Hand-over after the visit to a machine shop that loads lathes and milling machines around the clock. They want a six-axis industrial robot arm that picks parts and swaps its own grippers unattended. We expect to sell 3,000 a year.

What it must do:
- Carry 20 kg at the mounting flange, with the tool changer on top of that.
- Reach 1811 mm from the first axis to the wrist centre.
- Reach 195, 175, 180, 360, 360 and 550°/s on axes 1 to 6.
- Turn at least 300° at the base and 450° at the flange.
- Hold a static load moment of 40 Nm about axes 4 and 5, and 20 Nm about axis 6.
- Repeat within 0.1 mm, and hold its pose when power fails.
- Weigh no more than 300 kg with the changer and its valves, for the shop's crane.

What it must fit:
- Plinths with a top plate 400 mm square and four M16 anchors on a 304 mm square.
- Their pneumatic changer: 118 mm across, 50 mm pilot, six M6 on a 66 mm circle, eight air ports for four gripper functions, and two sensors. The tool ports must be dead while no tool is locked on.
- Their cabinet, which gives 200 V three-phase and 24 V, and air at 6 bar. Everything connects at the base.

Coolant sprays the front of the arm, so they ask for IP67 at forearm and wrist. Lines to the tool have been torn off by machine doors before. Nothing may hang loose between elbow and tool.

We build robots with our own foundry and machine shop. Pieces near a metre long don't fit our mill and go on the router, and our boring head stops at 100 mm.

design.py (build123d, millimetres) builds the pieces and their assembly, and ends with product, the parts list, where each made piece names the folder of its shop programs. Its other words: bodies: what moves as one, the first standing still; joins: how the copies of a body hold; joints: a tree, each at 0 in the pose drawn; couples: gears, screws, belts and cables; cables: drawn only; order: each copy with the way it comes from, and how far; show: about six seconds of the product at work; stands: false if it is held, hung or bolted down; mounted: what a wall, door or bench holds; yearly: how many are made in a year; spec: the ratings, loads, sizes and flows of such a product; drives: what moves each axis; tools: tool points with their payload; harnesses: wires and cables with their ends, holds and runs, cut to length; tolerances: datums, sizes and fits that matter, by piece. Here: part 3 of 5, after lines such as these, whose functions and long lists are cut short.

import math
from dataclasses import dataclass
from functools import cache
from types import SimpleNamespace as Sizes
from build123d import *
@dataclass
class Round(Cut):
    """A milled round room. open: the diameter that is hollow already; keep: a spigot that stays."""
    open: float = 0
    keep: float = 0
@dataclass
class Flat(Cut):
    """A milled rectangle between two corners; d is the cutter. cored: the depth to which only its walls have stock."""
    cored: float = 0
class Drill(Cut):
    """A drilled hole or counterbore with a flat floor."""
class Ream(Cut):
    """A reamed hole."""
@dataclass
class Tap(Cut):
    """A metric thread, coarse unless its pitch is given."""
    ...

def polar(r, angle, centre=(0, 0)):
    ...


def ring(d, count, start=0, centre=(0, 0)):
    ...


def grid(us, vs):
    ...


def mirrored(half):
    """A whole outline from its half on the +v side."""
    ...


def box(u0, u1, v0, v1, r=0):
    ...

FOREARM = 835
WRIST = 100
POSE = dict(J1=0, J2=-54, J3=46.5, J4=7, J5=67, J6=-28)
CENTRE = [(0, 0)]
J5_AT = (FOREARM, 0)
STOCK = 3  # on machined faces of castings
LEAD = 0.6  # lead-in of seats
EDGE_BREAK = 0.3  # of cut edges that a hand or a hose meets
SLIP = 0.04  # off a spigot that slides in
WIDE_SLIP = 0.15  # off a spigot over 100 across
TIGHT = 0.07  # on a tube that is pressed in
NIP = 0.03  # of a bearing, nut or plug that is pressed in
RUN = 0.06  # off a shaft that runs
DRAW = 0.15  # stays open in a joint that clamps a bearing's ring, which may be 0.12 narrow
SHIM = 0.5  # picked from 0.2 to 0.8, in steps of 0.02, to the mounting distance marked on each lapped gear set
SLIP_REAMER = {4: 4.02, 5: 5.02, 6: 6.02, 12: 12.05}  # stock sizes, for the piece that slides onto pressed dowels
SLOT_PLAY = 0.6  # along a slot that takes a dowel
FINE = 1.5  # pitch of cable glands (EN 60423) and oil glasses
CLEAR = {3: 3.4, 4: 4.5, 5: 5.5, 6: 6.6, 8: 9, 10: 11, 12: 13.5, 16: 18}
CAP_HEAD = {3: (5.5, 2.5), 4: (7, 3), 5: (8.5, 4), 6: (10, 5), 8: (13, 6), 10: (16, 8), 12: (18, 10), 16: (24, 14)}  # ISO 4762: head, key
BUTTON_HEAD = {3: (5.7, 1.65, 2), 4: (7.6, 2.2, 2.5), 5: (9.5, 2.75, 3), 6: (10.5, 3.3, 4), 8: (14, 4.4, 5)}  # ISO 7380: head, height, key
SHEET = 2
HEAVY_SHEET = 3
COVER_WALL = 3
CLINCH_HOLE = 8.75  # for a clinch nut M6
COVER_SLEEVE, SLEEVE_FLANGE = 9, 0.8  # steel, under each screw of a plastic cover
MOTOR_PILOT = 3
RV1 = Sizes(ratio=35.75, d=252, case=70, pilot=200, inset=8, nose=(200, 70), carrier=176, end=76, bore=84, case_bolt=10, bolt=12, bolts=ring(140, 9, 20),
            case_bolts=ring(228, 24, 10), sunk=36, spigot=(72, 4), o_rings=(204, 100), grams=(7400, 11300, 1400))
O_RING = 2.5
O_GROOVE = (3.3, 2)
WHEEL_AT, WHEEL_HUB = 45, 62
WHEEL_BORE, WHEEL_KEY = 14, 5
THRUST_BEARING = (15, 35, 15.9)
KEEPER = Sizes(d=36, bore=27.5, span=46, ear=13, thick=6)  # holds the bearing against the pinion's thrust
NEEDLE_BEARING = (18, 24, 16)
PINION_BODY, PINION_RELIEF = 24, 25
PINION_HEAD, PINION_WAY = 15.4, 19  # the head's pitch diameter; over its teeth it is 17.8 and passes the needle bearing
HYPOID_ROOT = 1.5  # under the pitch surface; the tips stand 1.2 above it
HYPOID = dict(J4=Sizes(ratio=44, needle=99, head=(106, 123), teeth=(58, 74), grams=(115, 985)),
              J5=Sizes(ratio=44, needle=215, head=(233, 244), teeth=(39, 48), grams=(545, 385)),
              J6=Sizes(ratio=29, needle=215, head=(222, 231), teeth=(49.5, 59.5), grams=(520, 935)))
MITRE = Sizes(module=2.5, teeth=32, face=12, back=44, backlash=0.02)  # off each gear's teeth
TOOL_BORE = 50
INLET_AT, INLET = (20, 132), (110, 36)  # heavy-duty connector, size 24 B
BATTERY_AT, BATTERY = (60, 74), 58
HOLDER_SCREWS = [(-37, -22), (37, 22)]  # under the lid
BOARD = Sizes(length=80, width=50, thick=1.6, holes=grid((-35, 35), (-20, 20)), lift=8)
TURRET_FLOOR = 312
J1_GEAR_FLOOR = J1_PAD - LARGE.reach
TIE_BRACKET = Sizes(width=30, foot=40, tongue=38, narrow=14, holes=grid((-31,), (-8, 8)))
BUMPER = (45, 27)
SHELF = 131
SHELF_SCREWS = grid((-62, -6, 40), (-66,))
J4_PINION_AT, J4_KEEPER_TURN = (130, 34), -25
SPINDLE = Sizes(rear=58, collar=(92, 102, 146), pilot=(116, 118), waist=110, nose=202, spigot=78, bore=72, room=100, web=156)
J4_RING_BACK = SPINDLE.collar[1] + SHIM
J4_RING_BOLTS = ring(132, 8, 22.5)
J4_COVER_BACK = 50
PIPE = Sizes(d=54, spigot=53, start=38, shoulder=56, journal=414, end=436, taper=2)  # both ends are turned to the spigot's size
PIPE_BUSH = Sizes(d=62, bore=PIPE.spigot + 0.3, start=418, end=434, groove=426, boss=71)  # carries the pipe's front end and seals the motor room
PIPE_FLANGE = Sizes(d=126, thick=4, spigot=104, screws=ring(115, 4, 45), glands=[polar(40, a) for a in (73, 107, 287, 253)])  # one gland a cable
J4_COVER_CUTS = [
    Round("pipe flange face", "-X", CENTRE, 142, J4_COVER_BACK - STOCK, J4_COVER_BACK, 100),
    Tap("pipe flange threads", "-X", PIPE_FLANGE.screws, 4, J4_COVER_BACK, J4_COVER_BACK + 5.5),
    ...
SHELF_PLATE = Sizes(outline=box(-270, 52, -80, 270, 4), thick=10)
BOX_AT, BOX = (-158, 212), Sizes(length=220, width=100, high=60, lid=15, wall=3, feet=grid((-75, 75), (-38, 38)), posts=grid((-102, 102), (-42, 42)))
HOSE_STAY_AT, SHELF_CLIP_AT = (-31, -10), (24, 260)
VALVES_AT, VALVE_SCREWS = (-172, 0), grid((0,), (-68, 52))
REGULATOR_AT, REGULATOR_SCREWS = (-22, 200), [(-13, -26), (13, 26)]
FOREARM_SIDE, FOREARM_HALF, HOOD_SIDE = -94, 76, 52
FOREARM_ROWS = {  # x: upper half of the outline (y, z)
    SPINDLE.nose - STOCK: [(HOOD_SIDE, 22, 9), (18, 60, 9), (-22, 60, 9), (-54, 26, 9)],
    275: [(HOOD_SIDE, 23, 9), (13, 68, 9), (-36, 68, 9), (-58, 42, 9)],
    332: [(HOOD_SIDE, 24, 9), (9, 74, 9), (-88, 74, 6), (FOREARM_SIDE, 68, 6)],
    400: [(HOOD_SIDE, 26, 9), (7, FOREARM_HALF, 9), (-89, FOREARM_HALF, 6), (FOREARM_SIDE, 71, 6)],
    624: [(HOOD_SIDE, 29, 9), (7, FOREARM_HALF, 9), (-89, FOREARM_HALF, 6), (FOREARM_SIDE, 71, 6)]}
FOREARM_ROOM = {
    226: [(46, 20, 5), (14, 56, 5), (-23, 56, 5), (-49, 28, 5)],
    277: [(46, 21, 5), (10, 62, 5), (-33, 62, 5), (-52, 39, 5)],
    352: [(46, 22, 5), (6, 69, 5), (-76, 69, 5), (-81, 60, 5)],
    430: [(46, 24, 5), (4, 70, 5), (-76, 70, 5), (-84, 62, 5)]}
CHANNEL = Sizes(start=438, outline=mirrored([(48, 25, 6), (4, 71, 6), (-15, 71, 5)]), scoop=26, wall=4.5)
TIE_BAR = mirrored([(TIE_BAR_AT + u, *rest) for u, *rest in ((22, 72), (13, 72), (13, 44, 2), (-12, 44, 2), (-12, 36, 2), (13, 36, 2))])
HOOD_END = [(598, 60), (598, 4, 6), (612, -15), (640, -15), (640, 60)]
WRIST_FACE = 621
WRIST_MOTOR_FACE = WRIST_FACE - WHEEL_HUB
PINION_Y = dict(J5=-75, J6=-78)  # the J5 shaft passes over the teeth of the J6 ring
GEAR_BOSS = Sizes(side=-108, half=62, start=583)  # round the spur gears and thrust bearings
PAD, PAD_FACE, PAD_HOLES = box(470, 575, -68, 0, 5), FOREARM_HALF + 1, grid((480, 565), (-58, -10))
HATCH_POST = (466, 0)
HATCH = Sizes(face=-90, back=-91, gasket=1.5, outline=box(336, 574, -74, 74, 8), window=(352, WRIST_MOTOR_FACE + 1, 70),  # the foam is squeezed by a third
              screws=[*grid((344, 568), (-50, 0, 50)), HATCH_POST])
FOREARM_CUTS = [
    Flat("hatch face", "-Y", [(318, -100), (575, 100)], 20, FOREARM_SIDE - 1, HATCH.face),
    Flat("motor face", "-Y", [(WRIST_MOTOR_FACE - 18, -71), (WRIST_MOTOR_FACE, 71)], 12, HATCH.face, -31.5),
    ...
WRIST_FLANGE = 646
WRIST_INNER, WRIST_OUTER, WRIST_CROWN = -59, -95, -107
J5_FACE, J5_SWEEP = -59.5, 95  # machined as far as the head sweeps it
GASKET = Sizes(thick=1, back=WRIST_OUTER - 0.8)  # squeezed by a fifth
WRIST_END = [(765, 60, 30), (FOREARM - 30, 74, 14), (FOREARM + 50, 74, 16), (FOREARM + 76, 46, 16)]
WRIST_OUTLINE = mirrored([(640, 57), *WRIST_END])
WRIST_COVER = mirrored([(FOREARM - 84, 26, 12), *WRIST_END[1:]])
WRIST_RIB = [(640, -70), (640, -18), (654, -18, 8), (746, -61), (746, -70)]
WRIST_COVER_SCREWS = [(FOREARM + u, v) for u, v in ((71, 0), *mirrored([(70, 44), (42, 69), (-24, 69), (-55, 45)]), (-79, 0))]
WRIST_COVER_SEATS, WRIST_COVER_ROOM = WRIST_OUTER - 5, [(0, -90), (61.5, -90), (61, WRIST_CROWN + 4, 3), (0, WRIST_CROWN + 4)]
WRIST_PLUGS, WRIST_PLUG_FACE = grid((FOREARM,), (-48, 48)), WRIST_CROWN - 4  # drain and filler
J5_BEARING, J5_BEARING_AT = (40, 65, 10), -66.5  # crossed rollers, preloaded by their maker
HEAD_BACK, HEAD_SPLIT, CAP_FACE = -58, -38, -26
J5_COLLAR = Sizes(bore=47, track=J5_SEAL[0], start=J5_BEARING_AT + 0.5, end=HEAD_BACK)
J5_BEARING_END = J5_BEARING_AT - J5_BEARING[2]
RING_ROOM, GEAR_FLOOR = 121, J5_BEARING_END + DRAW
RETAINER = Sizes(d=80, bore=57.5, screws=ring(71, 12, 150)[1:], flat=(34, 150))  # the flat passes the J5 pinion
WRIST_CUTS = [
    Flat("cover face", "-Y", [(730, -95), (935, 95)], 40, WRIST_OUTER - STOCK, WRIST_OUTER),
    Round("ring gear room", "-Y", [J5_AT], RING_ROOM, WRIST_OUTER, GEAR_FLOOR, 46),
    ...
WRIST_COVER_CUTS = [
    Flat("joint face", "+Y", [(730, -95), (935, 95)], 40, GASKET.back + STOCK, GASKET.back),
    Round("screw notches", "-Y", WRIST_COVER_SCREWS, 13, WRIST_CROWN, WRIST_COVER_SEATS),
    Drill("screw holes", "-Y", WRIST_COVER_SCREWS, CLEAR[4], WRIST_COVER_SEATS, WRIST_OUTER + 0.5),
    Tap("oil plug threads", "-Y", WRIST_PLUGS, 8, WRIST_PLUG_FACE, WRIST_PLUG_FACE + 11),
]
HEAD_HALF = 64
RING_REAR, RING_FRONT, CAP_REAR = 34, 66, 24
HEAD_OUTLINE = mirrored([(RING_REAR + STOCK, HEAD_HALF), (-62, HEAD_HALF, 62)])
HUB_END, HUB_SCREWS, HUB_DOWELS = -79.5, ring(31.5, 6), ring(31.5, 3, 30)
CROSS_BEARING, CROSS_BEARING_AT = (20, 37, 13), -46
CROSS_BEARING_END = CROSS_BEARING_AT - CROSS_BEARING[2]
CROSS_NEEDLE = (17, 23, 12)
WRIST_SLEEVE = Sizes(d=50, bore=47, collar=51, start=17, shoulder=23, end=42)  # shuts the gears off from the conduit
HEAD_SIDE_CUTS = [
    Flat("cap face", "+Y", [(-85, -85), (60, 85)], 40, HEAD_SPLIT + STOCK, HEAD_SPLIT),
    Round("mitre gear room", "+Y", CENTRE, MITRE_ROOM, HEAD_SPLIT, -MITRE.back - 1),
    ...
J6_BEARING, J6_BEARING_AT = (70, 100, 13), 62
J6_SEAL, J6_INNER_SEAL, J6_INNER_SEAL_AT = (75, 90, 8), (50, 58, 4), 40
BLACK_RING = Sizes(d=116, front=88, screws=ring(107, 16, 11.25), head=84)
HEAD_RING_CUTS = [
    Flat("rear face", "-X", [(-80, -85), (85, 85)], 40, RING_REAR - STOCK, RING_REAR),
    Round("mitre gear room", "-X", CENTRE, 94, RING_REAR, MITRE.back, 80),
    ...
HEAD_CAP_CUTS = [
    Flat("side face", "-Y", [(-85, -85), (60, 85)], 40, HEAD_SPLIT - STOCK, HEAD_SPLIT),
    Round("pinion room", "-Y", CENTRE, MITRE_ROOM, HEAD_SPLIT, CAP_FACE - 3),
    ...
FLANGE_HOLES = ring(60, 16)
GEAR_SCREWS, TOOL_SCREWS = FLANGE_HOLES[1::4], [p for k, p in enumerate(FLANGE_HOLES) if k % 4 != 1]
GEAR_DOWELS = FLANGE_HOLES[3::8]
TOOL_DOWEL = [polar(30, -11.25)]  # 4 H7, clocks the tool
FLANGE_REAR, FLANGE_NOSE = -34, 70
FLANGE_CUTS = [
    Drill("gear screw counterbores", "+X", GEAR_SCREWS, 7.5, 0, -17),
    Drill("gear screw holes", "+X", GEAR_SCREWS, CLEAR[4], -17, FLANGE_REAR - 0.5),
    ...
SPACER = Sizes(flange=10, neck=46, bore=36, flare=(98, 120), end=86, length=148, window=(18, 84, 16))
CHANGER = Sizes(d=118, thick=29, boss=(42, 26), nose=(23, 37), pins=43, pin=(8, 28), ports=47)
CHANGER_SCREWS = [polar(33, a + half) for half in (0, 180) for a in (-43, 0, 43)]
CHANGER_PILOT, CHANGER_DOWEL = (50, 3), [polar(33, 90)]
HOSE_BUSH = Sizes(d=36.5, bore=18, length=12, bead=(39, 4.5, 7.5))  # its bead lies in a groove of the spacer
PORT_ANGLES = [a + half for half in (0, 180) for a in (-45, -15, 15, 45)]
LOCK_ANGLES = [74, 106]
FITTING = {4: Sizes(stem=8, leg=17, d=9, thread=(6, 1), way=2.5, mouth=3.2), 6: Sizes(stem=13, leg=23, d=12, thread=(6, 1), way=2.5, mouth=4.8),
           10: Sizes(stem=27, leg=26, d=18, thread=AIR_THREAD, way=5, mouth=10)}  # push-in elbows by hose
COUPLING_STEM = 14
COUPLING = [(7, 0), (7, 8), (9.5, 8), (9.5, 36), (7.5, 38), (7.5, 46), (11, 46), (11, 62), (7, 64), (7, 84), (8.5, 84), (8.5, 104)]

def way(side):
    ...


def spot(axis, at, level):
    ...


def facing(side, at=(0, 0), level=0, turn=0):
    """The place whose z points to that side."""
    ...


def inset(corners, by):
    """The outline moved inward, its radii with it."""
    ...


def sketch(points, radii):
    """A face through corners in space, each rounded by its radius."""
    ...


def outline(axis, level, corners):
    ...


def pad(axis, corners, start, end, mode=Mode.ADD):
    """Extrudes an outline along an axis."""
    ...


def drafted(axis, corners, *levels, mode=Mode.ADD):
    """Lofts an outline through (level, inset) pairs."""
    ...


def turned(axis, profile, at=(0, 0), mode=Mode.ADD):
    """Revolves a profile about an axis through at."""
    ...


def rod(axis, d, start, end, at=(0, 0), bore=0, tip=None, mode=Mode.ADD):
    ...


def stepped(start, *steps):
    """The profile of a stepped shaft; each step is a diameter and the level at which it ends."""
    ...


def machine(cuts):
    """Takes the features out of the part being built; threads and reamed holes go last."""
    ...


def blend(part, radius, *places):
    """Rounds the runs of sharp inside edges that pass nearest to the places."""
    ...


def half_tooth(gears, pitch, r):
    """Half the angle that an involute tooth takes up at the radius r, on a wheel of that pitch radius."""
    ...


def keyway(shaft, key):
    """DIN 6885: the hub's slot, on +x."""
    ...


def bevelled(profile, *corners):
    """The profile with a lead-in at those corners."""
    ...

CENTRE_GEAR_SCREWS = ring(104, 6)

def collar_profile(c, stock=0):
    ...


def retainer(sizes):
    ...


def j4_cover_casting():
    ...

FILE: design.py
def make_j4_cover():
    with BuildPart() as cover:
        add(j4_cover_casting())
        machine(J4_COVER_CUTS)
    return cover.part


PIPE_FLANGE_BACK = J4_COVER_BACK - PIPE_FLANGE.thick
PIPE_FLANGE_PROFILE = bevelled([(PIPE.spigot / 2, PIPE.start + 2), (30, PIPE.start + 2), (30, PIPE_FLANGE_BACK), (PIPE_FLANGE.d / 2, PIPE_FLANGE_BACK), (PIPE_FLANGE.d / 2, J4_COVER_BACK),
                                ((PIPE_FLANGE.spigot - 0.1) / 2, J4_COVER_BACK), ((PIPE_FLANGE.spigot - 0.1) / 2, PIPE.shoulder), (PIPE.spigot / 2, PIPE.shoulder)], 3, 6, 7)
PIPE_FLANGE_CUTS = [Drill("screw holes", "-X", PIPE_FLANGE.screws, CLEAR[4], PIPE_FLANGE_BACK, J4_COVER_BACK + 0.5),
                    Tap("gland threads", "-X", PIPE_FLANGE.glands, 12, PIPE_FLANGE_BACK, 60, FINE)]


def make_pipe_flange():
    with BuildPart() as flange:
        turned("X", PIPE_FLANGE_PROFILE)
        machine(PIPE_FLANGE_CUTS)
    return flange.part


def make_tool_pipe():
    with BuildPart() as pipe:
        rod("X", PIPE.d, PIPE.shoulder, PIPE.journal, bore=TOOL_BORE)
        rod("X", PIPE.spigot, PIPE.journal, PIPE.end - PIPE.taper, bore=TOOL_BORE)
        rod("X", PIPE.spigot, PIPE.end - PIPE.taper, PIPE.end, bore=TOOL_BORE, tip=PIPE.spigot - 2 * LEAD)
        rod("X", PIPE.spigot + TIGHT, PIPE.start, PIPE.shoulder, bore=TOOL_BORE)
        rear, *_, front = pipe.edges().filter_by(GeomType.CIRCLE).group_by(Axis.X)
        chamfer([*rear, front.sort_by(SortBy.RADIUS)[0]], EDGE_BREAK)
    return pipe.part


PIPE_BUSH_PROFILE = bevelled([(d / 2, x) for b in [PIPE_BUSH] for d, x in ((b.bore, b.start), (b.d + TIGHT, b.start), (b.d + TIGHT, b.end), (b.bore, b.end))], 0, 2)
PIPE_BUSH_GROOVE = (PIPE.spigot + 2 * O_GROOVE[1] + 0.2, PIPE_BUSH.groove - O_GROOVE[0] / 2, PIPE_BUSH.groove + O_GROOVE[0] / 2)


def make_pipe_bush():
    with BuildPart() as bush:
        turned("X", PIPE_BUSH_PROFILE)
        rod("X", *PIPE_BUSH_GROOVE, mode=Mode.SUBTRACT)
    return bush.part


SHELF_TOP = SHELF + SHELF_PLATE.thick
EQUIPMENT_SCREWS = [(at[0] + u, at[1] + v) for at, holes in ((BOX_AT, BOX.feet), (VALVES_AT, VALVE_SCREWS), (REGULATOR_AT, REGULATOR_SCREWS), (SHELF_CLIP_AT, CENTRE),
                                                               (HOSE_STAY_AT, [hole[::-1] for hole in TIE_BRACKET.holes])) for u, v in holes]
SHELF_HOLES = [Drill("screw holes", "+Z", SHELF_SCREWS, CLEAR[8], SHELF_TOP, SHELF - 1), Tap("equipment threads", "+Z", EQUIPMENT_SCREWS, 5, SHELF_TOP, SHELF - 2)]


def make_equipment_plate():
    with BuildPart() as plate:
        pad("Z", SHELF_PLATE.outline, SHELF, SHELF_TOP)
        machine(SHELF_HOLES)
    return plate.part


# ================================================================ forearm and wrist
def forearm_body(wall=0):
    """Its sides have draft from half height."""
    with BuildPart() as body:
        loft([outline("X", x, inset([(half[0][0] + 0.7, 0), *half, (half[-1][0] - 0.9 * (half[-1][0] > FOREARM_SIDE) - 0.1, 0), *mirrored(half)[len(half):]], wall))
              for x, half in FOREARM_ROWS.items()], ruled=True)
    return body.part


@cache
def forearm_casting():
    rear, front, half = HATCH.window
    with BuildPart() as motor_room:
        pad("Y", mirrored([(rear, half, 9), (front, half, 2)]), -100, -21)
        rod("X", 2 * (CHANNEL.scoop + CHANNEL.wall), PIPE_BUSH.end, 600, mode=Mode.SUBTRACT)
        pad("X", box(-101, -32, -64, 64), WRIST_MOTOR_FACE - STOCK, 600, Mode.SUBTRACT)
        pad("Y", box(HATCH_POST[0] - 8, HATCH_POST[0] + 8, -4.5, 4.5, 3), -101, -20, Mode.SUBTRACT)
    with BuildPart() as forearm:
        add(forearm_body())
        drafted("Y", box(GEAR_BOSS.start, WRIST_FACE + STOCK, -GEAR_BOSS.half, GEAR_BOSS.half, 2), (FOREARM_SIDE + 1, 0), (GEAR_BOSS.side, 0.5))
        for hand in (-1, 1):
            drafted("Z", PAD, (hand * (FOREARM_HALF - 1), -1), (hand * PAD_FACE, 1))
        loft([outline("X", x, mirrored(half)) for x, half in FOREARM_ROOM.items()], ruled=True, mode=Mode.SUBTRACT)
        add(motor_room.part, mode=Mode.SUBTRACT)
        pad("Y", TIE_BAR, -51, -45)
        rod("X", PIPE_BUSH.boss, PIPE_BUSH.start, CHANNEL.start + 4)
        rod("X", SPINDLE.bore, 190, 230, mode=Mode.SUBTRACT)
        rod("X", PIPE.d + 4, PIPE_BUSH.start, CHANNEL.start, mode=Mode.SUBTRACT)
        pad("X", CHANNEL.outline, CHANNEL.start, 630, Mode.SUBTRACT)
        rod("X", 2 * CHANNEL.scoop, CHANNEL.start, 630, mode=Mode.SUBTRACT)
        pad("Z", HOOD_END, -90, 90, Mode.SUBTRACT)
    return forearm.part


def make_forearm():
    with BuildPart() as forearm:
        add(forearm_casting())
        machine(FOREARM_CUTS)
    return forearm.part


def make_forearm_hatch():
    with BuildPart() as hatch:
        pad("Y", HATCH.outline, HATCH.back - HEAVY_SHEET, HATCH.back)
        machine([Drill("screw holes", "-Y", HATCH.screws, CLEAR[4], HATCH.back - HEAVY_SHEET, HATCH.back)])
    return hatch.part


HATCH_WINDOWS = [box(*HATCH.window[:2], hand * 5, hand * HATCH.window[2], 3) for hand in (-1, 1)]


def make_hatch_gasket():
    with BuildPart() as gasket:
        pad("Y", HATCH.outline, HATCH.back, HATCH.back + HATCH.gasket)
        for window in HATCH_WINDOWS:
            pad("Y", window, HATCH.back, HATCH.back + HATCH.gasket, Mode.SUBTRACT)
        machine([Drill("screw holes", "-Y", HATCH.screws, CLEAR[4], HATCH.back, HATCH.back + HATCH.gasket)])
    return gasket.part


@cache
def wrist_casting():
    with BuildPart() as ribs:
        for hand in (-1, 1):
            drafted("Y", box(630, 760, hand * 30, hand * 49), (-70, 0), (-10, 2))
        pad("Z", WRIST_RIB, -60, 60, Mode.INTERSECT)
    with BuildPart() as wrist:
        drafted("Y", WRIST_OUTLINE, (FOREARM_SIDE, 0), (WRIST_INNER - 6, 1), (WRIST_INNER, 5))
        drafted("Y", WRIST_COVER, (FOREARM_SIDE + 1, 0.3), (WRIST_OUTER - STOCK, 0.5))
        pad("Y", box(WRIST_FACE - STOCK, WRIST_FLANGE, -FOREARM_HALF, FOREARM_HALF, 1), FOREARM_SIDE, -15)
        add(ribs.part)
        rod("X", 2 * CHANNEL.scoop, 600, 700, mode=Mode.SUBTRACT)
        blend(wrist, 2, (WRIST_FLANGE, WRIST_INNER, 0))
        drafted("Y", mirrored([(FOREARM - J5_SWEEP - 5, 59, 8), *WRIST_END]), (WRIST_INNER - 1, 6), (J5_FACE + STOCK, 6.5))
        turned("Y", [(0, -100), (58, -100), (57, GEAR_FLOOR - STOCK), (25, GEAR_FLOOR - STOCK), (24, -45), (0, -45)], J5_AT, Mode.SUBTRACT)
        drafted("Y", box(WRIST_FACE - STOCK, WRIST_FLANGE, -GEAR_BOSS.half, GEAR_BOSS.half, 2), (FOREARM_SIDE, 0), (GEAR_BOSS.side, 0.5))
    return wrist.part


def make_wrist_housing():
    with BuildPart() as wrist:
        add(wrist_casting())
        machine(WRIST_CUTS)
    return wrist.part


@cache
def wrist_cover_casting():
    with BuildPart() as cover:
        drafted("Y", WRIST_COVER, (GASKET.back + STOCK, 0), (WRIST_CROWN + 3, 1), (WRIST_CROWN, 4))
        turned("Y", WRIST_COVER_ROOM, J5_AT, Mode.SUBTRACT)
        for at in WRIST_PLUGS:
            rod("Y", 22, WRIST_CROWN, WRIST_PLUG_FACE, at, tip=17)
    return cover.part


def make_wrist_cover():
    with BuildPart() as cover:
        add(wrist_cover_casting())
        machine(WRIST_COVER_CUTS)
    return cover.part


GASKET_RIM, GASKET_HOLES = inset(WRIST_COVER, 0.6), [(RING_ROOM, [J5_AT]), (CLEAR[4], WRIST_COVER_SCREWS)]


def make_wrist_gasket():
    with BuildPart() as gasket:
        pad("Y", GASKET_RIM, GASKET.back, GASKET.back + GASKET.thick)
        machine([Drill("holes", "-Y", at, d, GASKET.back, GASKET.back + GASKET.thick) for d, at in GASKET_HOLES])
    return gasket.part


def make_pinion_keeper():
    with BuildPart() as keeper:
        with BuildSketch():
            Circle(KEEPER.d / 2)
            SlotCenterToCenter(KEEPER.span, KEEPER.ear)
            Circle(KEEPER.bore / 2, mode=Mode.SUBTRACT)
            with Locations(*ring(KEEPER.span, 2)):
                Circle(CLEAR[6] / 2, mode=Mode.SUBTRACT)
        extrude(amount=KEEPER.thick)
    return keeper.part

def make_bearing_retainer():
    across, toward = RETAINER.flat
    with BuildPart() as plate:
        add(retainer(RETAINER))
        with PolarLocations(across + 5, 1, toward):
            Box(10, RETAINER.d, 4 * HEAVY_SHEET, mode=Mode.SUBTRACT)
    return plate.part


@cache
def head_side_casting():
    with BuildPart() as side:
        drafted("Y", HEAD_OUTLINE, (HEAD_SPLIT + STOCK, 0), (HEAD_BACK - STOCK, 0.6))
        rod("Y", 54, HEAD_BACK + 1, HUB_END - STOCK, tip=50)
    return side.part


def make_head_side():
    with BuildPart() as side:
        add(head_side_casting())
        machine(HEAD_SIDE_CUTS)
    return side.part


def make_j5_collar():  # the J5 seal's track
    with BuildPart() as collar:
        turned("Y", collar_profile(J5_COLLAR))
    return collar.part


@cache
def head_ring_casting():
    with BuildPart() as housing:
        drafted("X", mirrored([(HEAD_BACK, HEAD_HALF, 3), (HEAD_HALF, HEAD_HALF, HEAD_HALF)]), (RING_FRONT + STOCK, 0), (RING_REAR - STOCK, 0.7))
        rod("X", 82, RING_FRONT + STOCK, RING_REAR - STOCK, tip=85, mode=Mode.SUBTRACT)
    return housing.part


def make_head_ring():
    with BuildPart() as housing:
        add(head_ring_casting())
        machine(HEAD_RING_CUTS)
    return housing.part


@cache
def head_cap_casting():
    face, front = HEAD_SPLIT - STOCK, RING_REAR + STOCK
    with BuildPart() as cap:
        pad("X", mirrored([(face, 59), (57, 56, 56)]), CAP_REAR - 2, front)
        pad("Z", [(CAP_REAR - 1, face), (front, face), (front - 1.5, 58), (CAP_REAR + 1, 58)], -HEAD_HALF, HEAD_HALF, Mode.INTERSECT)
        drafted("Y", HEAD_OUTLINE, (face, 0), (CAP_FACE - 1.5, 0.4), (CAP_FACE, 1.9))
        for hand in (-1, 1):
            loft([outline("Y", y, box(rear, front - 1 - by, hand * (44 + by), hand * (HEAD_HALF - 0.5 - by), 2)) for y, rear, by in ((CAP_FACE - 3, -2, 0), (-18, 14, 0.3), (-7, 22, 0.6))], ruled=True)
            drafted("Y", box(-19, 12, hand * 46, hand * 60, 6.5), (CAP_FACE - 2, 0), (CAP_FACE + 4, 0.5), (CAP_FACE + 5, 1.5))  # boss over the dowel
    return cap.part


def make_head_cap():
    with BuildPart() as cap:
        add(head_cap_casting())
        machine(HEAD_CAP_CUTS)
    return cap.part


WRIST_SLEEVE_PROFILE = bevelled([(d / 2, x) for s in [WRIST_SLEEVE] for d, x in
                                 ((s.bore, s.start), (s.collar, s.start), (s.collar, s.shoulder), (s.d + TIGHT, s.shoulder), (s.d + TIGHT, s.end), (s.bore, s.end))], 0, 4, 5)


def make_wrist_sleeve():
    with BuildPart() as sleeve:
        turned("X", WRIST_SLEEVE_PROFILE)
    return sleeve.part


J6_BEARING_END = J6_BEARING_AT + J6_BEARING[2]
J6_SEAL_AT = BLACK_RING.front - J6_SEAL[2]
BLACK_RING_PROFILE = bevelled([(J6_BEARING[1] / 2, RING_FRONT + DRAW), (BLACK_RING.d / 2, RING_FRONT + DRAW), (BLACK_RING.d / 2, BLACK_RING.front), (J6_SEAL[1] / 2, BLACK_RING.front),
                               (J6_SEAL[1] / 2, J6_SEAL_AT), (43.5, J6_SEAL_AT), (43.5, J6_BEARING_END), (J6_BEARING[1] / 2, J6_BEARING_END)], 0, 2, 3)
BLACK_RING_CUTS = [Round("screw scallops", "+X", BLACK_RING.screws, 12, BLACK_RING.front, BLACK_RING.head),
                   Drill("screw holes", "+X", BLACK_RING.screws, CLEAR[3], BLACK_RING.head, RING_FRONT - 0.5)]


def make_output_ring():
    with BuildPart() as housing:
        turned("X", BLACK_RING_PROFILE)
        machine(BLACK_RING_CUTS)
    return housing.part


FLANGE_PROFILE = bevelled([(TOOL_BORE / 2, FLANGE_REAR), (J6_BEARING[0] / 2, FLANGE_REAR), (J6_BEARING[0] / 2, J6_BEARING_END - WRIST), (J6_SEAL[0] / 2, J6_BEARING_END - WRIST),
                           (J6_SEAL[0] / 2, -10), (FLANGE_NOSE / 2 + 0.5, -10), (FLANGE_NOSE / 2 + 0.5, 0), (TOOL_BORE / 2, 0)], 0, 1, 4, 6, 7)


def make_flange():
    with BuildPart() as flange:
        turned("X", FLANGE_PROFILE)
        machine(FLANGE_CUTS)
    return flange.part


SPACER_PROFILE = bevelled([(SPACER.bore / 2, -3), ((TOOL_BORE - SLIP) / 2, -3), ((TOOL_BORE - SLIP) / 2, 0), (FLANGE_NOSE / 2, 0), (FLANGE_NOSE / 2, SPACER.flange), (SPACER.neck / 2, SPACER.flange),
                           (SPACER.neck / 2, SPACER.flare[0]), (SPACER.end / 2, SPACER.flare[1]), (SPACER.end / 2, SPACER.length), (CHANGER_PILOT[0] / 2, SPACER.length),
                           *((d / 2, SPACER.length - CHANGER_PILOT[1] - 1) for d in (CHANGER_PILOT[0], SPACER.bore))], 0, 1, 8, 9)
SPACER_CUTS = [Drill("screw holes", "-X", FLANGE_HOLES, CLEAR[4], 0, SPACER.flange + 1),
               Tap("changer threads", "+X", CHANGER_SCREWS, 6, SPACER.length, SPACER.length - 15),
               Ream("flange dowel hole", "-X", TOOL_DOWEL, SLIP_REAMER[4], 0, 5.5),
               Ream("changer dowel hole", "+X", CHANGER_DOWEL, 6, SPACER.length, SPACER.length - 8),
               *(Flat("hose window", side, [(SPACER.window[0], -SPACER.window[2] / 2), (SPACER.window[1], SPACER.window[2] / 2)], 10, float(side[0] + "23"), float(side[0] + "15"))
                 for side in ("+Y", "+Z", "-Y", "-Z"))]


def make_tool_spacer():
    with BuildPart() as spacer:
        turned("X", SPACER_PROFILE)
        rod("X", *HOSE_BUSH.bead, mode=Mode.SUBTRACT)
        machine(SPACER_CUTS)
    return spacer.part


# ================================================================ boards
def bare_board():
    with BuildPart() as board:
        with BuildSketch():
            Rectangle(BOARD.length, BOARD.width)
            with Locations(*BOARD.holes):
                Circle(1.6, mode=Mode.SUBTRACT)
        extrude(amount=BOARD.thick)
    return board.part


def make_battery_board():
    return bare_board()


def make_signal_board():
    return bare_board()


# ================================================================ bought parts
def hexagon(flats, at=(0, 0)):
    return ring(flats / math.cos(math.pi / 6), 6, 0, at)


def shank(d, length):
    return [(0, -length), (d * 0.4, -length), (d / 2, d * 0.1 - length), (d / 2, 0)]


@cache
def make_cap_screw(d, length):
    head, key = CAP_HEAD[d]
    with BuildPart() as screw:
        turned("Z", [*shank(d, length), (head / 2, 0), (head / 2, d * 0.9), (head / 2 - d * 0.1, d), (0, d)])
        pad("Z", hexagon(key), d * 0.45, d, Mode.SUBTRACT)
    return screw.part


@cache
def make_button_screw(d, length):
    head, high, key = BUTTON_HEAD[d]
    with BuildPart() as screw:
        turned("Z", [*shank(d, length), (head / 2, 0), (head / 2, high * 0.15), (head * 0.4, high * 0.58), (head * 0.25, high), (0, high)])
        pad("Z", hexagon(key), high * 0.3, high, Mode.SUBTRACT)
    return screw.part


@cache
def make_plug(d, length):
    with BuildPart() as plug:
        turned("Z", [*shank(d, length), (0, 0)])
        pad("Z", hexagon(d / 2), -d * 0.4, 0, Mode.SUBTRACT)
    return plug.part


@cache
def make_washer(bore, d, thick):
    with BuildPart() as washer:
        rod("Z", d, 0, thick, bore=bore)
    return washer.part


@cache
def make_cover_sleeve():
    with BuildPart() as sleeve:
        rod("Z", COVER_SLEEVE - 0.1, -COVER_WALL, 0, bore=CLEAR[6])
        rod("Z", 12, 0, SLEEVE_FLANGE, bore=CLEAR[6])
    return sleeve.part


@cache
def make_clinch_nut():
    with BuildPart() as nut:
        rod("Z", 11.1, 0, 4.1, bore=6)
        rod("Z", CLINCH_HOLE + NIP, -2.2, 0, bore=6)
    return nut.part


@cache
def make_dowel(d, length):
    with BuildPart() as dowel:
        rod("Z", d, 0, length)
        chamfer(dowel.edges().filter_by(GeomType.CIRCLE), d / 10)
    return dowel.part


def race(bore, d, width, gap=0):
    r, rib, near, far = bore / 2 + 0.16 * (d - bore) + gap, 0.16 * (d - bore), width / 4 - gap, 3 * width / 4 + gap
    return [(r, 0), (r, near), (r + rib, near), (r + rib, far), (r, far), (r, width)]


@cache
def make_inner_ring(bore, d, width):
    with BuildPart() as inner:
        turned("Z", [(bore / 2, 0), *race(bore, d, width), (bore / 2, width)])
    return inner.part


@cache
def make_outer_ring(bore, d, width):
    with BuildPart() as outer:
        turned("Z", [(d / 2, 0), *race(bore, d, width, RUN / 2), (d / 2, width)])
    return outer.part


def make_needle_bearing(bore, d, width):
    return make_washer(bore + RUN, d, width)


def make_lip_seal(shaft, d, width):
    """The sprung lip is drawn as it lies on its shaft; the open side, +z, faces the lubricant."""
    r, wall = shaft / 2, (d - shaft) / 8
    with BuildPart() as seal:
        turned("Z", [(r + 0.5, 0), (d / 2, 0), (d / 2, width), (d / 2 - wall, width), (d / 2 - wall, wall), (r + wall, wall), (r + wall, width - 1), (r + 0.5, width - 1), (r, width - 2)])
    return seal.part


def make_o_ring(bore):
    with BuildPart() as seal:
        Torus((bore + O_RING) / 2, O_RING / 2)
    return seal.part


def motor_outline(m):
    a, b = m.square / 2, m.square / 2 - m.corner
    return mirrored([(a, b), (b, a), (-b, a), (-a, b)])


def make_stator(m):
    """Servo motors: the flange's face is z = 0, the shaft points to -z, the sockets to +x."""
    with BuildPart() as stator:
        pad("Z", motor_outline(m), 0, m.stator)
        pad("Z", box(-m.square / 2, m.square / 2, -m.square / 2, m.square / 2, m.bolt * 1.5), 0, m.flange)
        rod("Z", m.pilot - SLIP, -MOTOR_PILOT, 0)
        rod("Z", m.shaft + 4 + RUN, -MOTOR_PILOT, m.stator, mode=Mode.SUBTRACT)
        rod("Z", m.rotor + 1, m.flange + 4, m.stator - 10, mode=Mode.SUBTRACT)
        machine([Drill("flange holes", "+Z", ring(m.circle, 4, 45), CLEAR[m.bolt] if m.sockets else m.bolt, m.flange, 0)])
    return stator.part


def make_rotor(m):
    with BuildPart() as rotor:
        rod("Z", m.shaft - 0.02, 0.5 - m.reach, -m.collar)
        rod("Z", m.shaft + 4, -m.collar, m.brake + 8)
        rod("Z", m.rotor, m.flange + 8, m.stator - 14)  # magnets
        rod("Z", m.rotor, m.stator + 6, m.stator + 10)  # brake disc
        rod("Z", m.cap * 0.6, m.brake + 8, m.brake + 10)  # code disc
        pad("Z", box(0, m.shaft / 2 + m.key * 0.4, 0.01 - m.key / 2, m.key / 2 - 0.01), 3 - m.reach, -10)  # key
        rod("Z", m.end_screw, -m.reach, 3 * m.end_screw - m.reach, mode=Mode.SUBTRACT)
    return rotor.part


def motor_sockets(m):
    """The mouths of the power socket and the encoder socket; z points out."""
    if m.sockets:
        return facing("+X", (0, (m.stator + m.brake) / 2), m.square / 2 + 12), facing("+X", (0, (m.brake + m.length) / 2), m.cap / 2 + 12)
    return Pos(22, -10, m.brake + 2), Pos(21, 10, m.brake + 7)


def make_brake(m):
    with BuildPart() as brake:
        pad("Z", motor_outline(m), m.stator, m.brake)
        with Locations(motor_sockets(m)[0]):
            below = (Align.CENTER, Align.CENTER, Align.MAX)
            Cylinder(m.sockets[0] / 2, 14, align=below) if m.sockets else Box(10, 14, 3, align=below)
        rod("Z", m.shaft + 6, m.stator, m.brake, mode=Mode.SUBTRACT)
        rod("Z", m.rotor + 2, m.stator + 5.8, m.stator + 10.2, mode=Mode.SUBTRACT)
    return brake.part


def make_encoder(m):
    with BuildPart() as encoder:
        turned("Z", [(0, m.brake), (m.cap / 2, m.brake), (m.cap / 2 - 1, m.length, m.cap / 12), (0, m.length)])
        if not m.sockets:
            pad("Z", box(15, 30, -30, 30), m.brake, m.length, Mode.SUBTRACT)
        with Locations(motor_sockets(m)[1]):
            below = (Align.CENTER, Align.CENTER, Align.MAX)
            Cylinder(m.sockets[1] / 2, 16, align=below) if m.sockets else Box(14, 16, 7, align=below)
        rod("Z", m.cap * 0.6 + 2, m.brake, m.brake + 14, mode=Mode.SUBTRACT)
    return encoder.part


def carrier_profile(rv, gap=0):
    """The carrier with its discs and main bearings, as it lies in the case."""
    r, hub = rv.carrier / 2 + gap, rv.carrier / 2 + 3 + gap
    return [(rv.bore / 2, -rv.inset), (r, -rv.inset), (r, 4 - gap), (hub, 4 - gap), (hub, rv.case - 4 + gap), (r, rv.case - 4 + gap), (r, rv.end), (rv.bore / 2, rv.end)]


def o_groove(bore, level, into):
    rod("Z", bore + O_RING + O_GROOVE[0], level, level + into * O_GROOVE[1], bore=bore + O_RING - O_GROOVE[0], mode=Mode.SUBTRACT)


def make_reducer_case(rv):
    with BuildPart() as case:
        turned("Z", bevelled([(0, -rv.inset), ((rv.pilot - WIDE_SLIP) / 2, -rv.inset), ((rv.pilot - WIDE_SLIP) / 2, 0), (rv.d / 2, 0), (rv.d / 2, rv.case), (0, rv.case)], 1, 4))
        rod("Z", rv.nose[0], 1, rv.nose[1])
        turned("Z", [(0, -rv.inset), *carrier_profile(rv, RUN / 2)[1:-1], (0, rv.end)], mode=Mode.SUBTRACT)
        o_groove(rv.o_rings[0], 0, 1)
        holes = [(u, -v) for u, v in rv.case_bolts]
        if rv is RV1:
            machine([Drill("threads", "+Z", holes, rv.case_bolt, 24, 0), Drill("bolt holes", "+Z", holes, 8.5, rv.sunk, 24), Drill("counterbores", "+Z", holes, 14, rv.case, rv.sunk)])
        else:
            machine([Drill("bolt holes", "+Z", holes, CLEAR[rv.case_bolt], rv.case, 0)])
    return case.part


def make_reducer_carrier(rv):
    with BuildPart() as carrier:
        turned("Z", carrier_profile(rv, -WIDE_SLIP / 2))
        o_groove(rv.o_rings[1], rv.end, -1)
        machine([Drill("threads", "+Z", rv.bolts, rv.bolt, rv.end, rv.end - 2 * rv.bolt)])
    return carrier.part


J1_INPUT_TOP = TURRET_FLOOR - J1_GEAR_FLOOR


def make_hollow_input():
    spigot = (RV1.spigot[0] - SLIP / 2) / 2
    with BuildPart() as tube:
        turned("Z", [(32, J1_INPUT_TOP), (58, J1_INPUT_TOP), (58, -RV1.inset - RUN), ((RV1.bore - RUN) / 2, -RV1.inset - RUN), ((RV1.bore - RUN) / 2, 30), (32, 30)])
        turned("Z", bevelled([(32, J1_INPUT_TOP), *((r, J1_INPUT_TOP - RV1.spigot[1]) for r in (32, spigot)), (spigot, J1_INPUT_TOP)], 2))
        machine([Drill("threads", "+Z", CENTRE_GEAR_SCREWS, 6, 0, J1_INPUT_TOP)])
    return tube.part


def make_input_gear(rv, motor_face):
    """A draw bolt pulls it onto the collar of the motor's shaft."""
    m, back, shoulder = rv.motor, motor_face + rv.motor.collar, -rv.inset - 2
    hole, stem = CLEAR[m.end_screw] / 2, rv.bore / 2 - 0.5
    with BuildPart() as gear:
        turned("Z", bevelled([(m.shaft / 2, back), (rv.sleeve / 2, back), (rv.sleeve / 2, shoulder), (stem, shoulder), (stem, rv.case), (hole, rv.case),
                              (hole, motor_face + m.reach), (m.shaft / 2, motor_face + m.reach)], 0, 2, 4))
        pad("Z", keyway(m.shaft, m.key), motor_face, motor_face + m.reach - 2, Mode.SUBTRACT)
    return gear.part


THRUST_END = WHEEL_HUB + THRUST_BEARING[2]


@cache
def make_wheel_key():
    with BuildPart() as key:
        pad("Z", box(WHEEL_BORE / 2 - 3, WHEEL_BORE / 2 + 2, -WHEEL_KEY / 2, WHEEL_KEY / 2), WHEEL_AT + 2, WHEEL_AT + 16)
    return key.part


def make_hypoid_pinion(axis):
    # Ring and pinion are bought lapped together. Both are drawn up to their pitch surfaces, which touch
    h, seat, journal, track, body = HYPOID[axis], WHEEL_BORE / 2 - 0.01, THRUST_BEARING[0] / 2, NEEDLE_BEARING[0] / 2, PINION_BODY / 2
    shoulder, body_end = THRUST_END + SHIM, h.needle - NEEDLE_BEARING[2] - 2
    belly = [(body, shoulder + 4), (body, body_end - 3)] * (axis != "J4")
    with BuildPart() as pinion:
        turned("Z", bevelled([(0, WHEEL_AT + 0.5), (seat, WHEEL_AT + 0.5), (seat, WHEEL_HUB + 0.5), (journal, WHEEL_HUB + 1), (journal, shoulder), (10, shoulder), (10, shoulder + 1.5), *belly,
                              (track, body_end), (track, h.head[0] - 3), (PINION_HEAD / 2, h.head[0]), (PINION_HEAD / 2, h.head[1]), (0, h.head[1])], 1))
        add(make_wheel_key(), mode=Mode.SUBTRACT)
        rod("Z", 5, WHEEL_AT, WHEEL_AT + 12, mode=Mode.SUBTRACT)
    return pinion.part


def face_teeth(side, level, axis):
    """Slanted gashes in a ring gear's face."""
    (inner, outer), count = HYPOID[axis].teeth, HYPOID[axis].ratio
    with BuildSketch(Plane(facing(side, level=level))) as gashes:
        with PolarLocations((inner + outer) / 2, count):
            Rectangle((outer - inner) * 1.2, math.pi * inner / count * 0.7, rotation=28)
    extrude(gashes.sketch, -HYPOID_ROOT, mode=Mode.SUBTRACT)


RING_FACE = {axis: at - (PINION_HEAD + RUN) / 2 for axis, at in dict(J4=J4_PINION_AT[0], **PINION_Y).items()}
J5_RING_SEAT, J5_WEB = -85, (-84.5, -90.5)
J6_RING_SEAT, J6_WEB = -98, (-91.5, -101.5)
CROSS_SHAFT_END = J6_WEB[0] + SHIM


def make_j4_ring_gear():
    with BuildPart() as gear:
        rod("X", 2 * HYPOID["J4"].teeth[1], J4_RING_BACK, RING_FACE["J4"], bore=SPINDLE.pilot[0] + SLIP)
        face_teeth("+X", RING_FACE["J4"], "J4")
        machine([Drill("threads", "-X", J4_RING_BOLTS, 5, J4_RING_BACK, J4_RING_BACK + 13)])
    return gear.part


def dowel_slots(side, places, d, top, depth):
    """Radial slots in the gear being built: its pilot centres it, and the dowels only drive it."""
    with BuildSketch(*(Plane(spot(side, at, top), spot(side, at, 0), way(side)) for at in places), mode=Mode.PRIVATE) as slots:
        SlotOverall(d + SLOT_PLAY, d + SLIP)
    extrude(slots.sketch, -depth, mode=Mode.SUBTRACT)


def make_j5_ring_gear():
    """It is centred on the hub and stays clear of the hub's end; its screws draw it onto the shim and the bearing's inner ring."""
    (inner, outer), (front, back), pilot, face = HYPOID["J5"].teeth, J5_WEB, (J5_BEARING[0] + SLIP) / 2, RING_FACE["J5"]
    floor, nose = HUB_END - SHIM, J5_BEARING_END - SHIM
    with BuildPart() as gear:
        turned("Y", [(11.5, floor), (pilot, floor), (pilot, nose), (24, nose), (24, front), (inner, front), (inner, face), (outer, face), (outer, back), (11.5, back)])
        face_teeth("+Y", face, "J5")
        machine([Drill("screw holes", "-Y", HUB_SCREWS, CLEAR[5], J5_RING_SEAT, HUB_END), Drill("counterbores", "-Y", HUB_SCREWS, 9, back, J5_RING_SEAT)])
        dowel_slots("+Y", HUB_DOWELS, 5, HUB_END, 6.5)
    return gear.part


def spline(play=0):
    """DIN 5480 W17 x 1 x 16, which carries the J6 torque; its tips pass the needle bearing."""
    return [polar(r + play, 22.5 * k + a) for k in range(16) for r, a in ((7.4, -9), (8.4, -3.5), (8.4, 3.5), (7.4, 9))]


def make_j6_ring_gear():
    """Its screw clamps the web to the shim on the cross shaft's end. The web is thickest where the mesh bends it most."""
    (inner, outer), (front, back), face = HYPOID["J6"].teeth, J6_WEB, RING_FACE["J6"]
    with BuildPart() as gear:
        turned("Y", [(0, HUB_END - 0.5), (11, HUB_END - 0.5), (11, front), (inner, front), (inner, face), (outer, face), (outer, back + 3), (outer - 24, back), (0, back)])
        face_teeth("+Y", face, "J6")
        pad("Y", spline(0.01), HUB_END, front, Mode.SUBTRACT)
        machine([Drill("screw hole", "-Y", CENTRE, CLEAR[6], J6_RING_SEAT, front), Drill("counterbore", "-Y", CENTRE, 11, back, J6_RING_SEAT)])
    return gear.part


def mitre_teeth(side, turn):
    """Straight bevel teeth on a 45 degree cone whose apex is the origin; on the back cone they are involutes."""
    m, cone = MITRE.module, MITRE.module * MITRE.teeth / math.sqrt(2)
    flank = [polar(cone + k * m, half_tooth(MITRE, cone, cone + k * m), (-cone, 0)) for k in (-1.35, -0.55, 0, 0.5, 1)]
    section = lambda f: sketch([Vector((cone + h) * f / math.sqrt(2), w * f, (cone - h) * f / math.sqrt(2)) for h, w in mirrored(flank)], [0] * 2 * len(flank))
    small, root = 1 - MITRE.face / cone, [(cone - 1.25 * m) / math.sqrt(2), (cone + 1.25 * m) / math.sqrt(2)]
    with BuildPart() as crown:
        turned("Z", [(0, root[1] * small), (root[0] * small, root[1] * small), root, (root[0] - MITRE.back + root[1], MITRE.back), (0, MITRE.back)])
        tooth = loft([section(small), section(1)], ruled=True, mode=Mode.PRIVATE)
        with PolarLocations(0, MITRE.teeth):
            add(tooth)
    return facing(side, turn=turn) * crown.part


def make_mitre_pinion():  # the two mitre gears come from the gear maker as a lapped pair
    seat, track = CROSS_BEARING[0] / 2, CROSS_NEEDLE[0] / 2
    with BuildPart() as pinion:
        add(mitre_teeth("-Y", 0))
        turned("Y", [(0, -MITRE.back), (12.5, -MITRE.back), (12.5, CROSS_BEARING_AT + SHIM), (seat, CROSS_BEARING_AT + SHIM), (seat, CROSS_BEARING_END), (track, CROSS_BEARING_END - 3), (track, HUB_END), (0, HUB_END)])
        pad("Y", spline(), HUB_END, CROSS_SHAFT_END)
        rod("Y", 6, CROSS_SHAFT_END, CROSS_SHAFT_END + 14, mode=Mode.SUBTRACT)
    return pinion.part


def make_mitre_gear():
    with BuildPart() as gear:
        add(mitre_teeth("+X", 180 / MITRE.teeth - POSE["J6"]))
        turned("X", stepped(MITRE.back, (71, 48), (76, J6_BEARING_AT), (J6_BEARING[0] - SLIP, RING_FRONT - DRAW)))
        turned("X", stepped(20, (J6_INNER_SEAL[1], J6_INNER_SEAL_AT), (J6_INNER_SEAL[0] + 2, WRIST_SLEEVE.end + 1), (TOOL_BORE, RING_FRONT)), mode=Mode.SUBTRACT)
        machine([Drill("threads", "+X", GEAR_SCREWS, 4, RING_FRONT, RING_FRONT - 11)])
        dowel_slots("+X", GEAR_DOWELS, 4, RING_FRONT, 5.5)
    return gear.part


def make_hose_bush():
    with BuildPart() as bush:
        rod("X", HOSE_BUSH.d, 0, HOSE_BUSH.length, bore=HOSE_BUSH.bore)
        rod("X", *HOSE_BUSH.bead, bore=HOSE_BUSH.bore)
    return bush.part


def make_bumper():
    with BuildPart() as bumper:
        turned("Z", [(6.75, 0), (BUMPER[0] / 2, 0), (BUMPER[0] / 2, BUMPER[1], 2), (11, BUMPER[1]), (11, 13), (6.75, 13)])
    return bumper.part


def make_standoff():
    with BuildPart() as standoff:
        pad("Z", hexagon(5.5), 0, BOARD.lift)
        rod("Z", 3, -6, 0)
        rod("Z", 3, 2, BOARD.lift, mode=Mode.SUBTRACT)
    return standoff.part


HOOD_PEGS = grid((-42, 42), (36,))


def make_inlet():
    (w, h) = INLET
    with BuildPart() as inlet:
        pad("Z", box(-70, 70, -22, 22, 4), 0, 4)
        pad("Z", box(-60, 60, -21.5, 21.5, 5), 4, 27)
        pad("Z", box(1 - w / 2, w / 2 - 1, 1 - h / 2, h / 2 - 1, 2), -8, 0)
        for (x, z), hand in grid(HOOD_PEGS, (-1, 1)):  # locking levers
            pad("Y", box(x - 7, x + 7, 8, z + 7, 6), hand * 21.5, hand * 24)
        machine([Drill("screw holes", "+Z", grid((-65, 65), (-16, 16)), CLEAR[4], 4, 0), Drill("lever eyes", "+Y", HOOD_PEGS, 7, 25, -25)])
    return inlet.part


def make_hood():
    with BuildPart() as hood:
        drafted("Z", box(-60, 60, -21.5, 21.5, 6), (27, 0), (96, 1), (102, 4))
        for x, flats in ((-24, 27), (24, 34)):
            pad("Z", hexagon(flats, (x, 0)), 102, 110)
            rod("Z", flats - 2, 110, 122, (x, 0), tip=flats - 6)
        for at in HOOD_PEGS:
            rod("Y", 7, -26, 26, at)
    return hood.part


CELLS = grid((-13.5, 13.5), (-13.5, 13.5))


def make_battery_holder():
    with BuildPart() as holder:
        pad("Z", box(-BATTERY / 2, BATTERY / 2, -BATTERY / 2, BATTERY / 2, 5), -50, 0)
        pad("Z", box(-43, 43, -32, 32, 5), 0, 3)
        machine([Drill("cell wells", "+Z", CELLS, 26.4, 3, -47), Drill("screw holes", "+Z", grid((-37, 37), (0,)) + HOLDER_SCREWS, CLEAR[4], 3, 0)])
    return holder.part


def make_battery_lid():
    with BuildPart() as lid:
        drafted("Z", box(-43, 43, -32, 32, 5), (3, 0), (8, 0.2), (9, 1.2))
        machine([Drill("screw holes", "+Z", grid((-37, 37), (0,)), CLEAR[4], 9, 3), Drill("pockets", "-Z", HOLDER_SCREWS, 8.4, 3, 5.6)])
    return lid.part


def make_cell():
    with BuildPart() as cell:
        rod("Z", 26, 0, 48.5)
        rod("Z", 7, 48.5, 50)
    return cell.part


def make_air_union(mouth):
    """A bulkhead union, push-in behind the sheet; the sheet's outer face is z = 0."""
    with BuildPart() as union:
        pad("Z", hexagon(17), 0, 16)
        rod("Z", 14, -15, 0)
        rod("Z", mouth, 9, 16, mode=Mode.SUBTRACT)
        rod("Z", 4, -15, 9, mode=Mode.SUBTRACT)
    return union.part


def make_lock_nut(d):
    with BuildPart() as nut:
        pad("Z", hexagon(d + 4), 0, 4)
        rod("Z", d, 0, 4, mode=Mode.SUBTRACT)
    return nut.part


def make_push_in_elbow(hose):
    """The stem screws in along -z, the hose leaves toward -x."""
    f = FITTING[hose]
    r = f.d / 2
    with BuildPart() as elbow:
        rod("Z", f.thread[0], -5, 0)
        pad("Z", hexagon(f.d), 0, f.d / 3)
        turned("Z", [(0, f.d / 3), (r - 0.5, f.d / 3), (r - 0.5, f.stem + r - 1, r / 2), (0, f.stem + r - 1)])
        turned("X", [(0, r / 2), (r, r / 2, r / 2), (r, 3 - f.leg), (r - 1.5, 3 - f.leg), (r - 1.5, 2 - f.leg), (r, 2 - f.leg), (r, -f.leg), (0, -f.leg)], (0, f.stem))
        rod("Z", f.way, -5, f.stem, mode=Mode.SUBTRACT)
        rod("X", hose * 0.8, -f.leg, f.way * 0.6, (0, f.stem), mode=Mode.SUBTRACT)
        rod("X", f.mouth, -f.leg, COUPLING_STEM - f.leg, (0, f.stem), mode=Mode.SUBTRACT)
    return elbow.part


def make_air_coupling():
    with BuildPart() as coupling:
        turned("Z", [(3, -COUPLING_STEM), (FITTING[10].mouth / 2, -COUPLING_STEM), (FITTING[10].mouth / 2, 0), *COUPLING, (3, COUPLING[-1][1])])
    return coupling.part


def make_signal_socket():
    with BuildPart() as socket:
        turned("Z", [(0, -SHEET - 6), (10, -SHEET - 6), (10, 0), (16, 0), (16, 12, 2), (0, 12)])
    return socket.part


def make_oil_glass():
    with BuildPart() as glass:
        rod("Z", 16, -10, 0)
        pad("Z", hexagon(19), 0, 4)
        rod("Z", 12, 2, 4, mode=Mode.SUBTRACT)
    return glass.part


def make_cable_gland(cable_d):
    with BuildPart() as gland:
        turned("Z", [(0, -12), (6, -12), (6, 0), (7, 0), (7, 17, 3), (0, 17)])
        pad("Z", hexagon(15), 0, 5)
        rod("Z", cable_d, -12, 17, mode=Mode.SUBTRACT)
    return gland.part


def make_tie_mount():
    with BuildPart() as mount:
        pad("Z", box(-22, 6, -7, 7, 2), 0, 3)
        pad("Z", box(-22, -7, -7, 7, 2), 3, 7)
        pad("X", box(-3, 3, 2, 4.5), -23, -6, Mode.SUBTRACT)
        rod("Z", CLEAR[5], 0, 3, mode=Mode.SUBTRACT)
    return mount.part


BOX_ENTRIES, BOX_INLET = grid((-24, 26), (46,)), [(26, 40)]
BOX_BOARD_AT = BOX.wall + BOARD.lift


def make_equipment_box():
    b, rim = BOX, box(-BOX.length / 2, BOX.length / 2, -BOX.width / 2, BOX.width / 2, 6)
    with BuildPart() as shell:
        pad("Z", rim, 0, b.high)
        pad("Z", inset(rim, b.wall), b.wall, b.high, Mode.SUBTRACT)
        for at in b.posts:
            rod("Z", 14, b.wall, b.high, at)
        for at in BOARD.holes:
            rod("Z", 7, b.wall, BOX_BOARD_AT, at, bore=3)
        machine([Drill("lid threads", "+Z", b.posts, 4, b.high, b.high - 14), Drill("screw holes", "+Z", b.feet, CLEAR[5], b.wall, 0),
                 Drill("cable entries", "-Y", BOX_ENTRIES, 14, -b.width / 2, b.wall - b.width / 2), Drill("cable inlet", "+X", BOX_INLET, 14, b.length / 2, b.length / 2 - b.wall)])
    return shell.part


def make_box_lid():
    b, rim, top = BOX, box(-BOX.length / 2, BOX.length / 2, -BOX.width / 2, BOX.width / 2, 6), BOX.high + BOX.lid
    with BuildPart() as lid:
        drafted("Z", rim, (b.high, 1), (b.high + 1, 0), (top - 2, 0), (top, 2))
        pad("Z", inset(rim, b.wall), b.high, top - b.wall, Mode.SUBTRACT)
        for at in b.posts:
            rod("Z", 14, b.high, top - b.wall, at)
        machine([Drill("counterbores", "+Z", b.posts, 8, top, b.high + 10), Drill("screw holes", "+Z", b.posts, CLEAR[4], b.high + 10, b.high)])
    return lid.part


def make_box_grommet():
    with BuildPart() as grommet:
        turned("Z", [(2.75, 2), (9, 2), (9, 0), (7, 0), (7, -BOX.wall), (7.8, -BOX.wall), (7, -BOX.wall - 2), (2.75, -BOX.wall - 2)])
    return grommet.part


# The first slice is the shut-off valve: it feeds the four tool valves, and vents them while the tool is off. The last, the lock valve, stays on the supply
VALVE_SLICES = range(-48, 33, 16)
VALVE_PORTS = grid(VALVE_SLICES[1:], (40, 54))
VALVE_INLET, VALVE_SOCKET = (35, 18), (-35, 18)


def make_valve_island():
    with BuildPart() as valves:
        pad("Z", box(-20, 20, -75, 59, 3), 0, 6)
        pad("Z", box(-50, 50, -60, 44, 2), 0, 30)
        for y in VALVE_SLICES:
            pad("Z", box(-46, 46, y - 7.5, y + 7.5, 1), 30, 63)
        for at in VALVE_PORTS:
            rod("X", 11, 46, 52, at, bore=4)
        rod("Y", 12, 44, 52, VALVE_INLET, bore=4)
        rod("Y", 12, 44, 52, VALVE_SOCKET)
        machine([Drill("screw holes", "+Z", VALVE_SCREWS, CLEAR[5], 6, 0)])
    return valves.part


def make_regulator():
    with BuildPart() as regulator:
        pad("Z", box(-20, 20, -33, 33, 3), 0, 3)
        pad("Z", box(-20, 18, -20, 20, 4), 3, 50)
        rod("Z", 27, 50, 72, (-3, 0))  # gauge
        rod("Y", 14, -32, 32, (0, 30))
        rod("Z", 11, 30, 50, (0, 26))  # outlet elbow
        rod("Y", 5, -32, 28, (0, 30), mode=Mode.SUBTRACT)
        rod("Z", 4, 30, 50, (0, 26), mode=Mode.SUBTRACT)
        machine([Drill("screw holes", "+Z", REGULATOR_SCREWS, CLEAR[5], 3, 0), Drill("spindle thread", "+X", [(0, 30)], 8, 18, 6)])
    return regulator.part


def make_regulator_knob():
    with BuildPart() as knob:
        turned("X", [(0, 8), (4, 8), (4, 18), (12, 18), (12, 22), (16, 22), (15, 50, 4), (0, 50)], (0, 30))
    return knob.part


CHANGER_MID = CHANGER.thick / 2
FITTING_PLACES = [Rot(a - 90, 0, 0) * Pos(CHANGER_MID, 0, CHANGER.d / 2 - 0.5) for a in PORT_ANGLES + LOCK_ANGLES]


def make_tool_changer():
    """The robot's half: x runs from its back."""
    c, face, pilot = CHANGER, CHANGER.thick, (CHANGER_PILOT[0] - SLIP) / 2
    with BuildPart() as changer:
        turned("X", [(0, 0), (c.d / 2, 0, 1), (c.d / 2, face, 1), (c.boss[0] / 2, face), (c.boss[0] / 2, face + c.boss[1], 2), (c.nose[0] / 2, face + c.boss[1]),
                     (c.nose[0] / 2, face + c.nose[1], 2), (0, face + c.nose[1])])
        turned("X", bevelled([(0, 0), *((r, -CHANGER_PILOT[1]) for r in (0, pilot)), (pilot, 0)], 2))
        rod("X", c.boss[0] - 7, face + c.boss[1] - 1.5, face + c.boss[1], bore=c.nose[0], mode=Mode.SUBTRACT)
        for at in ring(2 * c.pins, 2, 90):
            turned("X", [(0, face), (c.pin[0] / 2, face), (c.pin[0] / 2, face + c.pin[1] - 5), (2.5, face + c.pin[1]), (0, face + c.pin[1])], at)
        with Locations(*(spot("X", at, face + 15) for at in ring(c.boss[0] - 5, 6))):
            Sphere(4)  # locking balls
        ports = [polar(c.ports, a) for a in PORT_ANGLES]
        machine([Drill("port seats", "+X", ports, 11, face, face - 4), Drill("ports", "+X", ports, 5, face - 4, CHANGER_MID - 4),
                 Drill("counterbores", "+X", CHANGER_SCREWS, 11, face, face - 6.5), Drill("screw holes", "+X", CHANGER_SCREWS, CLEAR[6], face - 6.5, 0), Drill("dowel hole", "-X", CHANGER_DOWEL, SLIP_REAMER[6], 0, 9)])
        with Locations(*FITTING_PLACES):
            Cylinder(3, 26, mode=Mode.SUBTRACT)
            Cylinder(7, 2, align=(Align.CENTER, Align.CENTER, Align.MIN), mode=Mode.SUBTRACT)
    return changer.part


def make_port_seal():
    return make_washer(5, 11, 4)


MODULE_SOCKET = facing("-Z", (CHANGER_MID, 0), -108)


def make_signal_module():
    with BuildPart() as module:
        pad("X", box(-21, 21, -72, -50, 2), 1, CHANGER.thick - 1)
        pad("X", box(-19, 19, -100, -72, 3), -4, CHANGER.thick - 3)
        rod("Z", 12, -100, -108, (CHANGER_MID, 0))
        for at in grid(range(-10, 11, 4), (-63, -67)):
            rod("X", 1.6, CHANGER.thick - 1, CHANGER.thick + 1, at)  # spring contacts
        rod("X", CHANGER.d, -5, CHANGER.thick, mode=Mode.SUBTRACT)
    return module.part
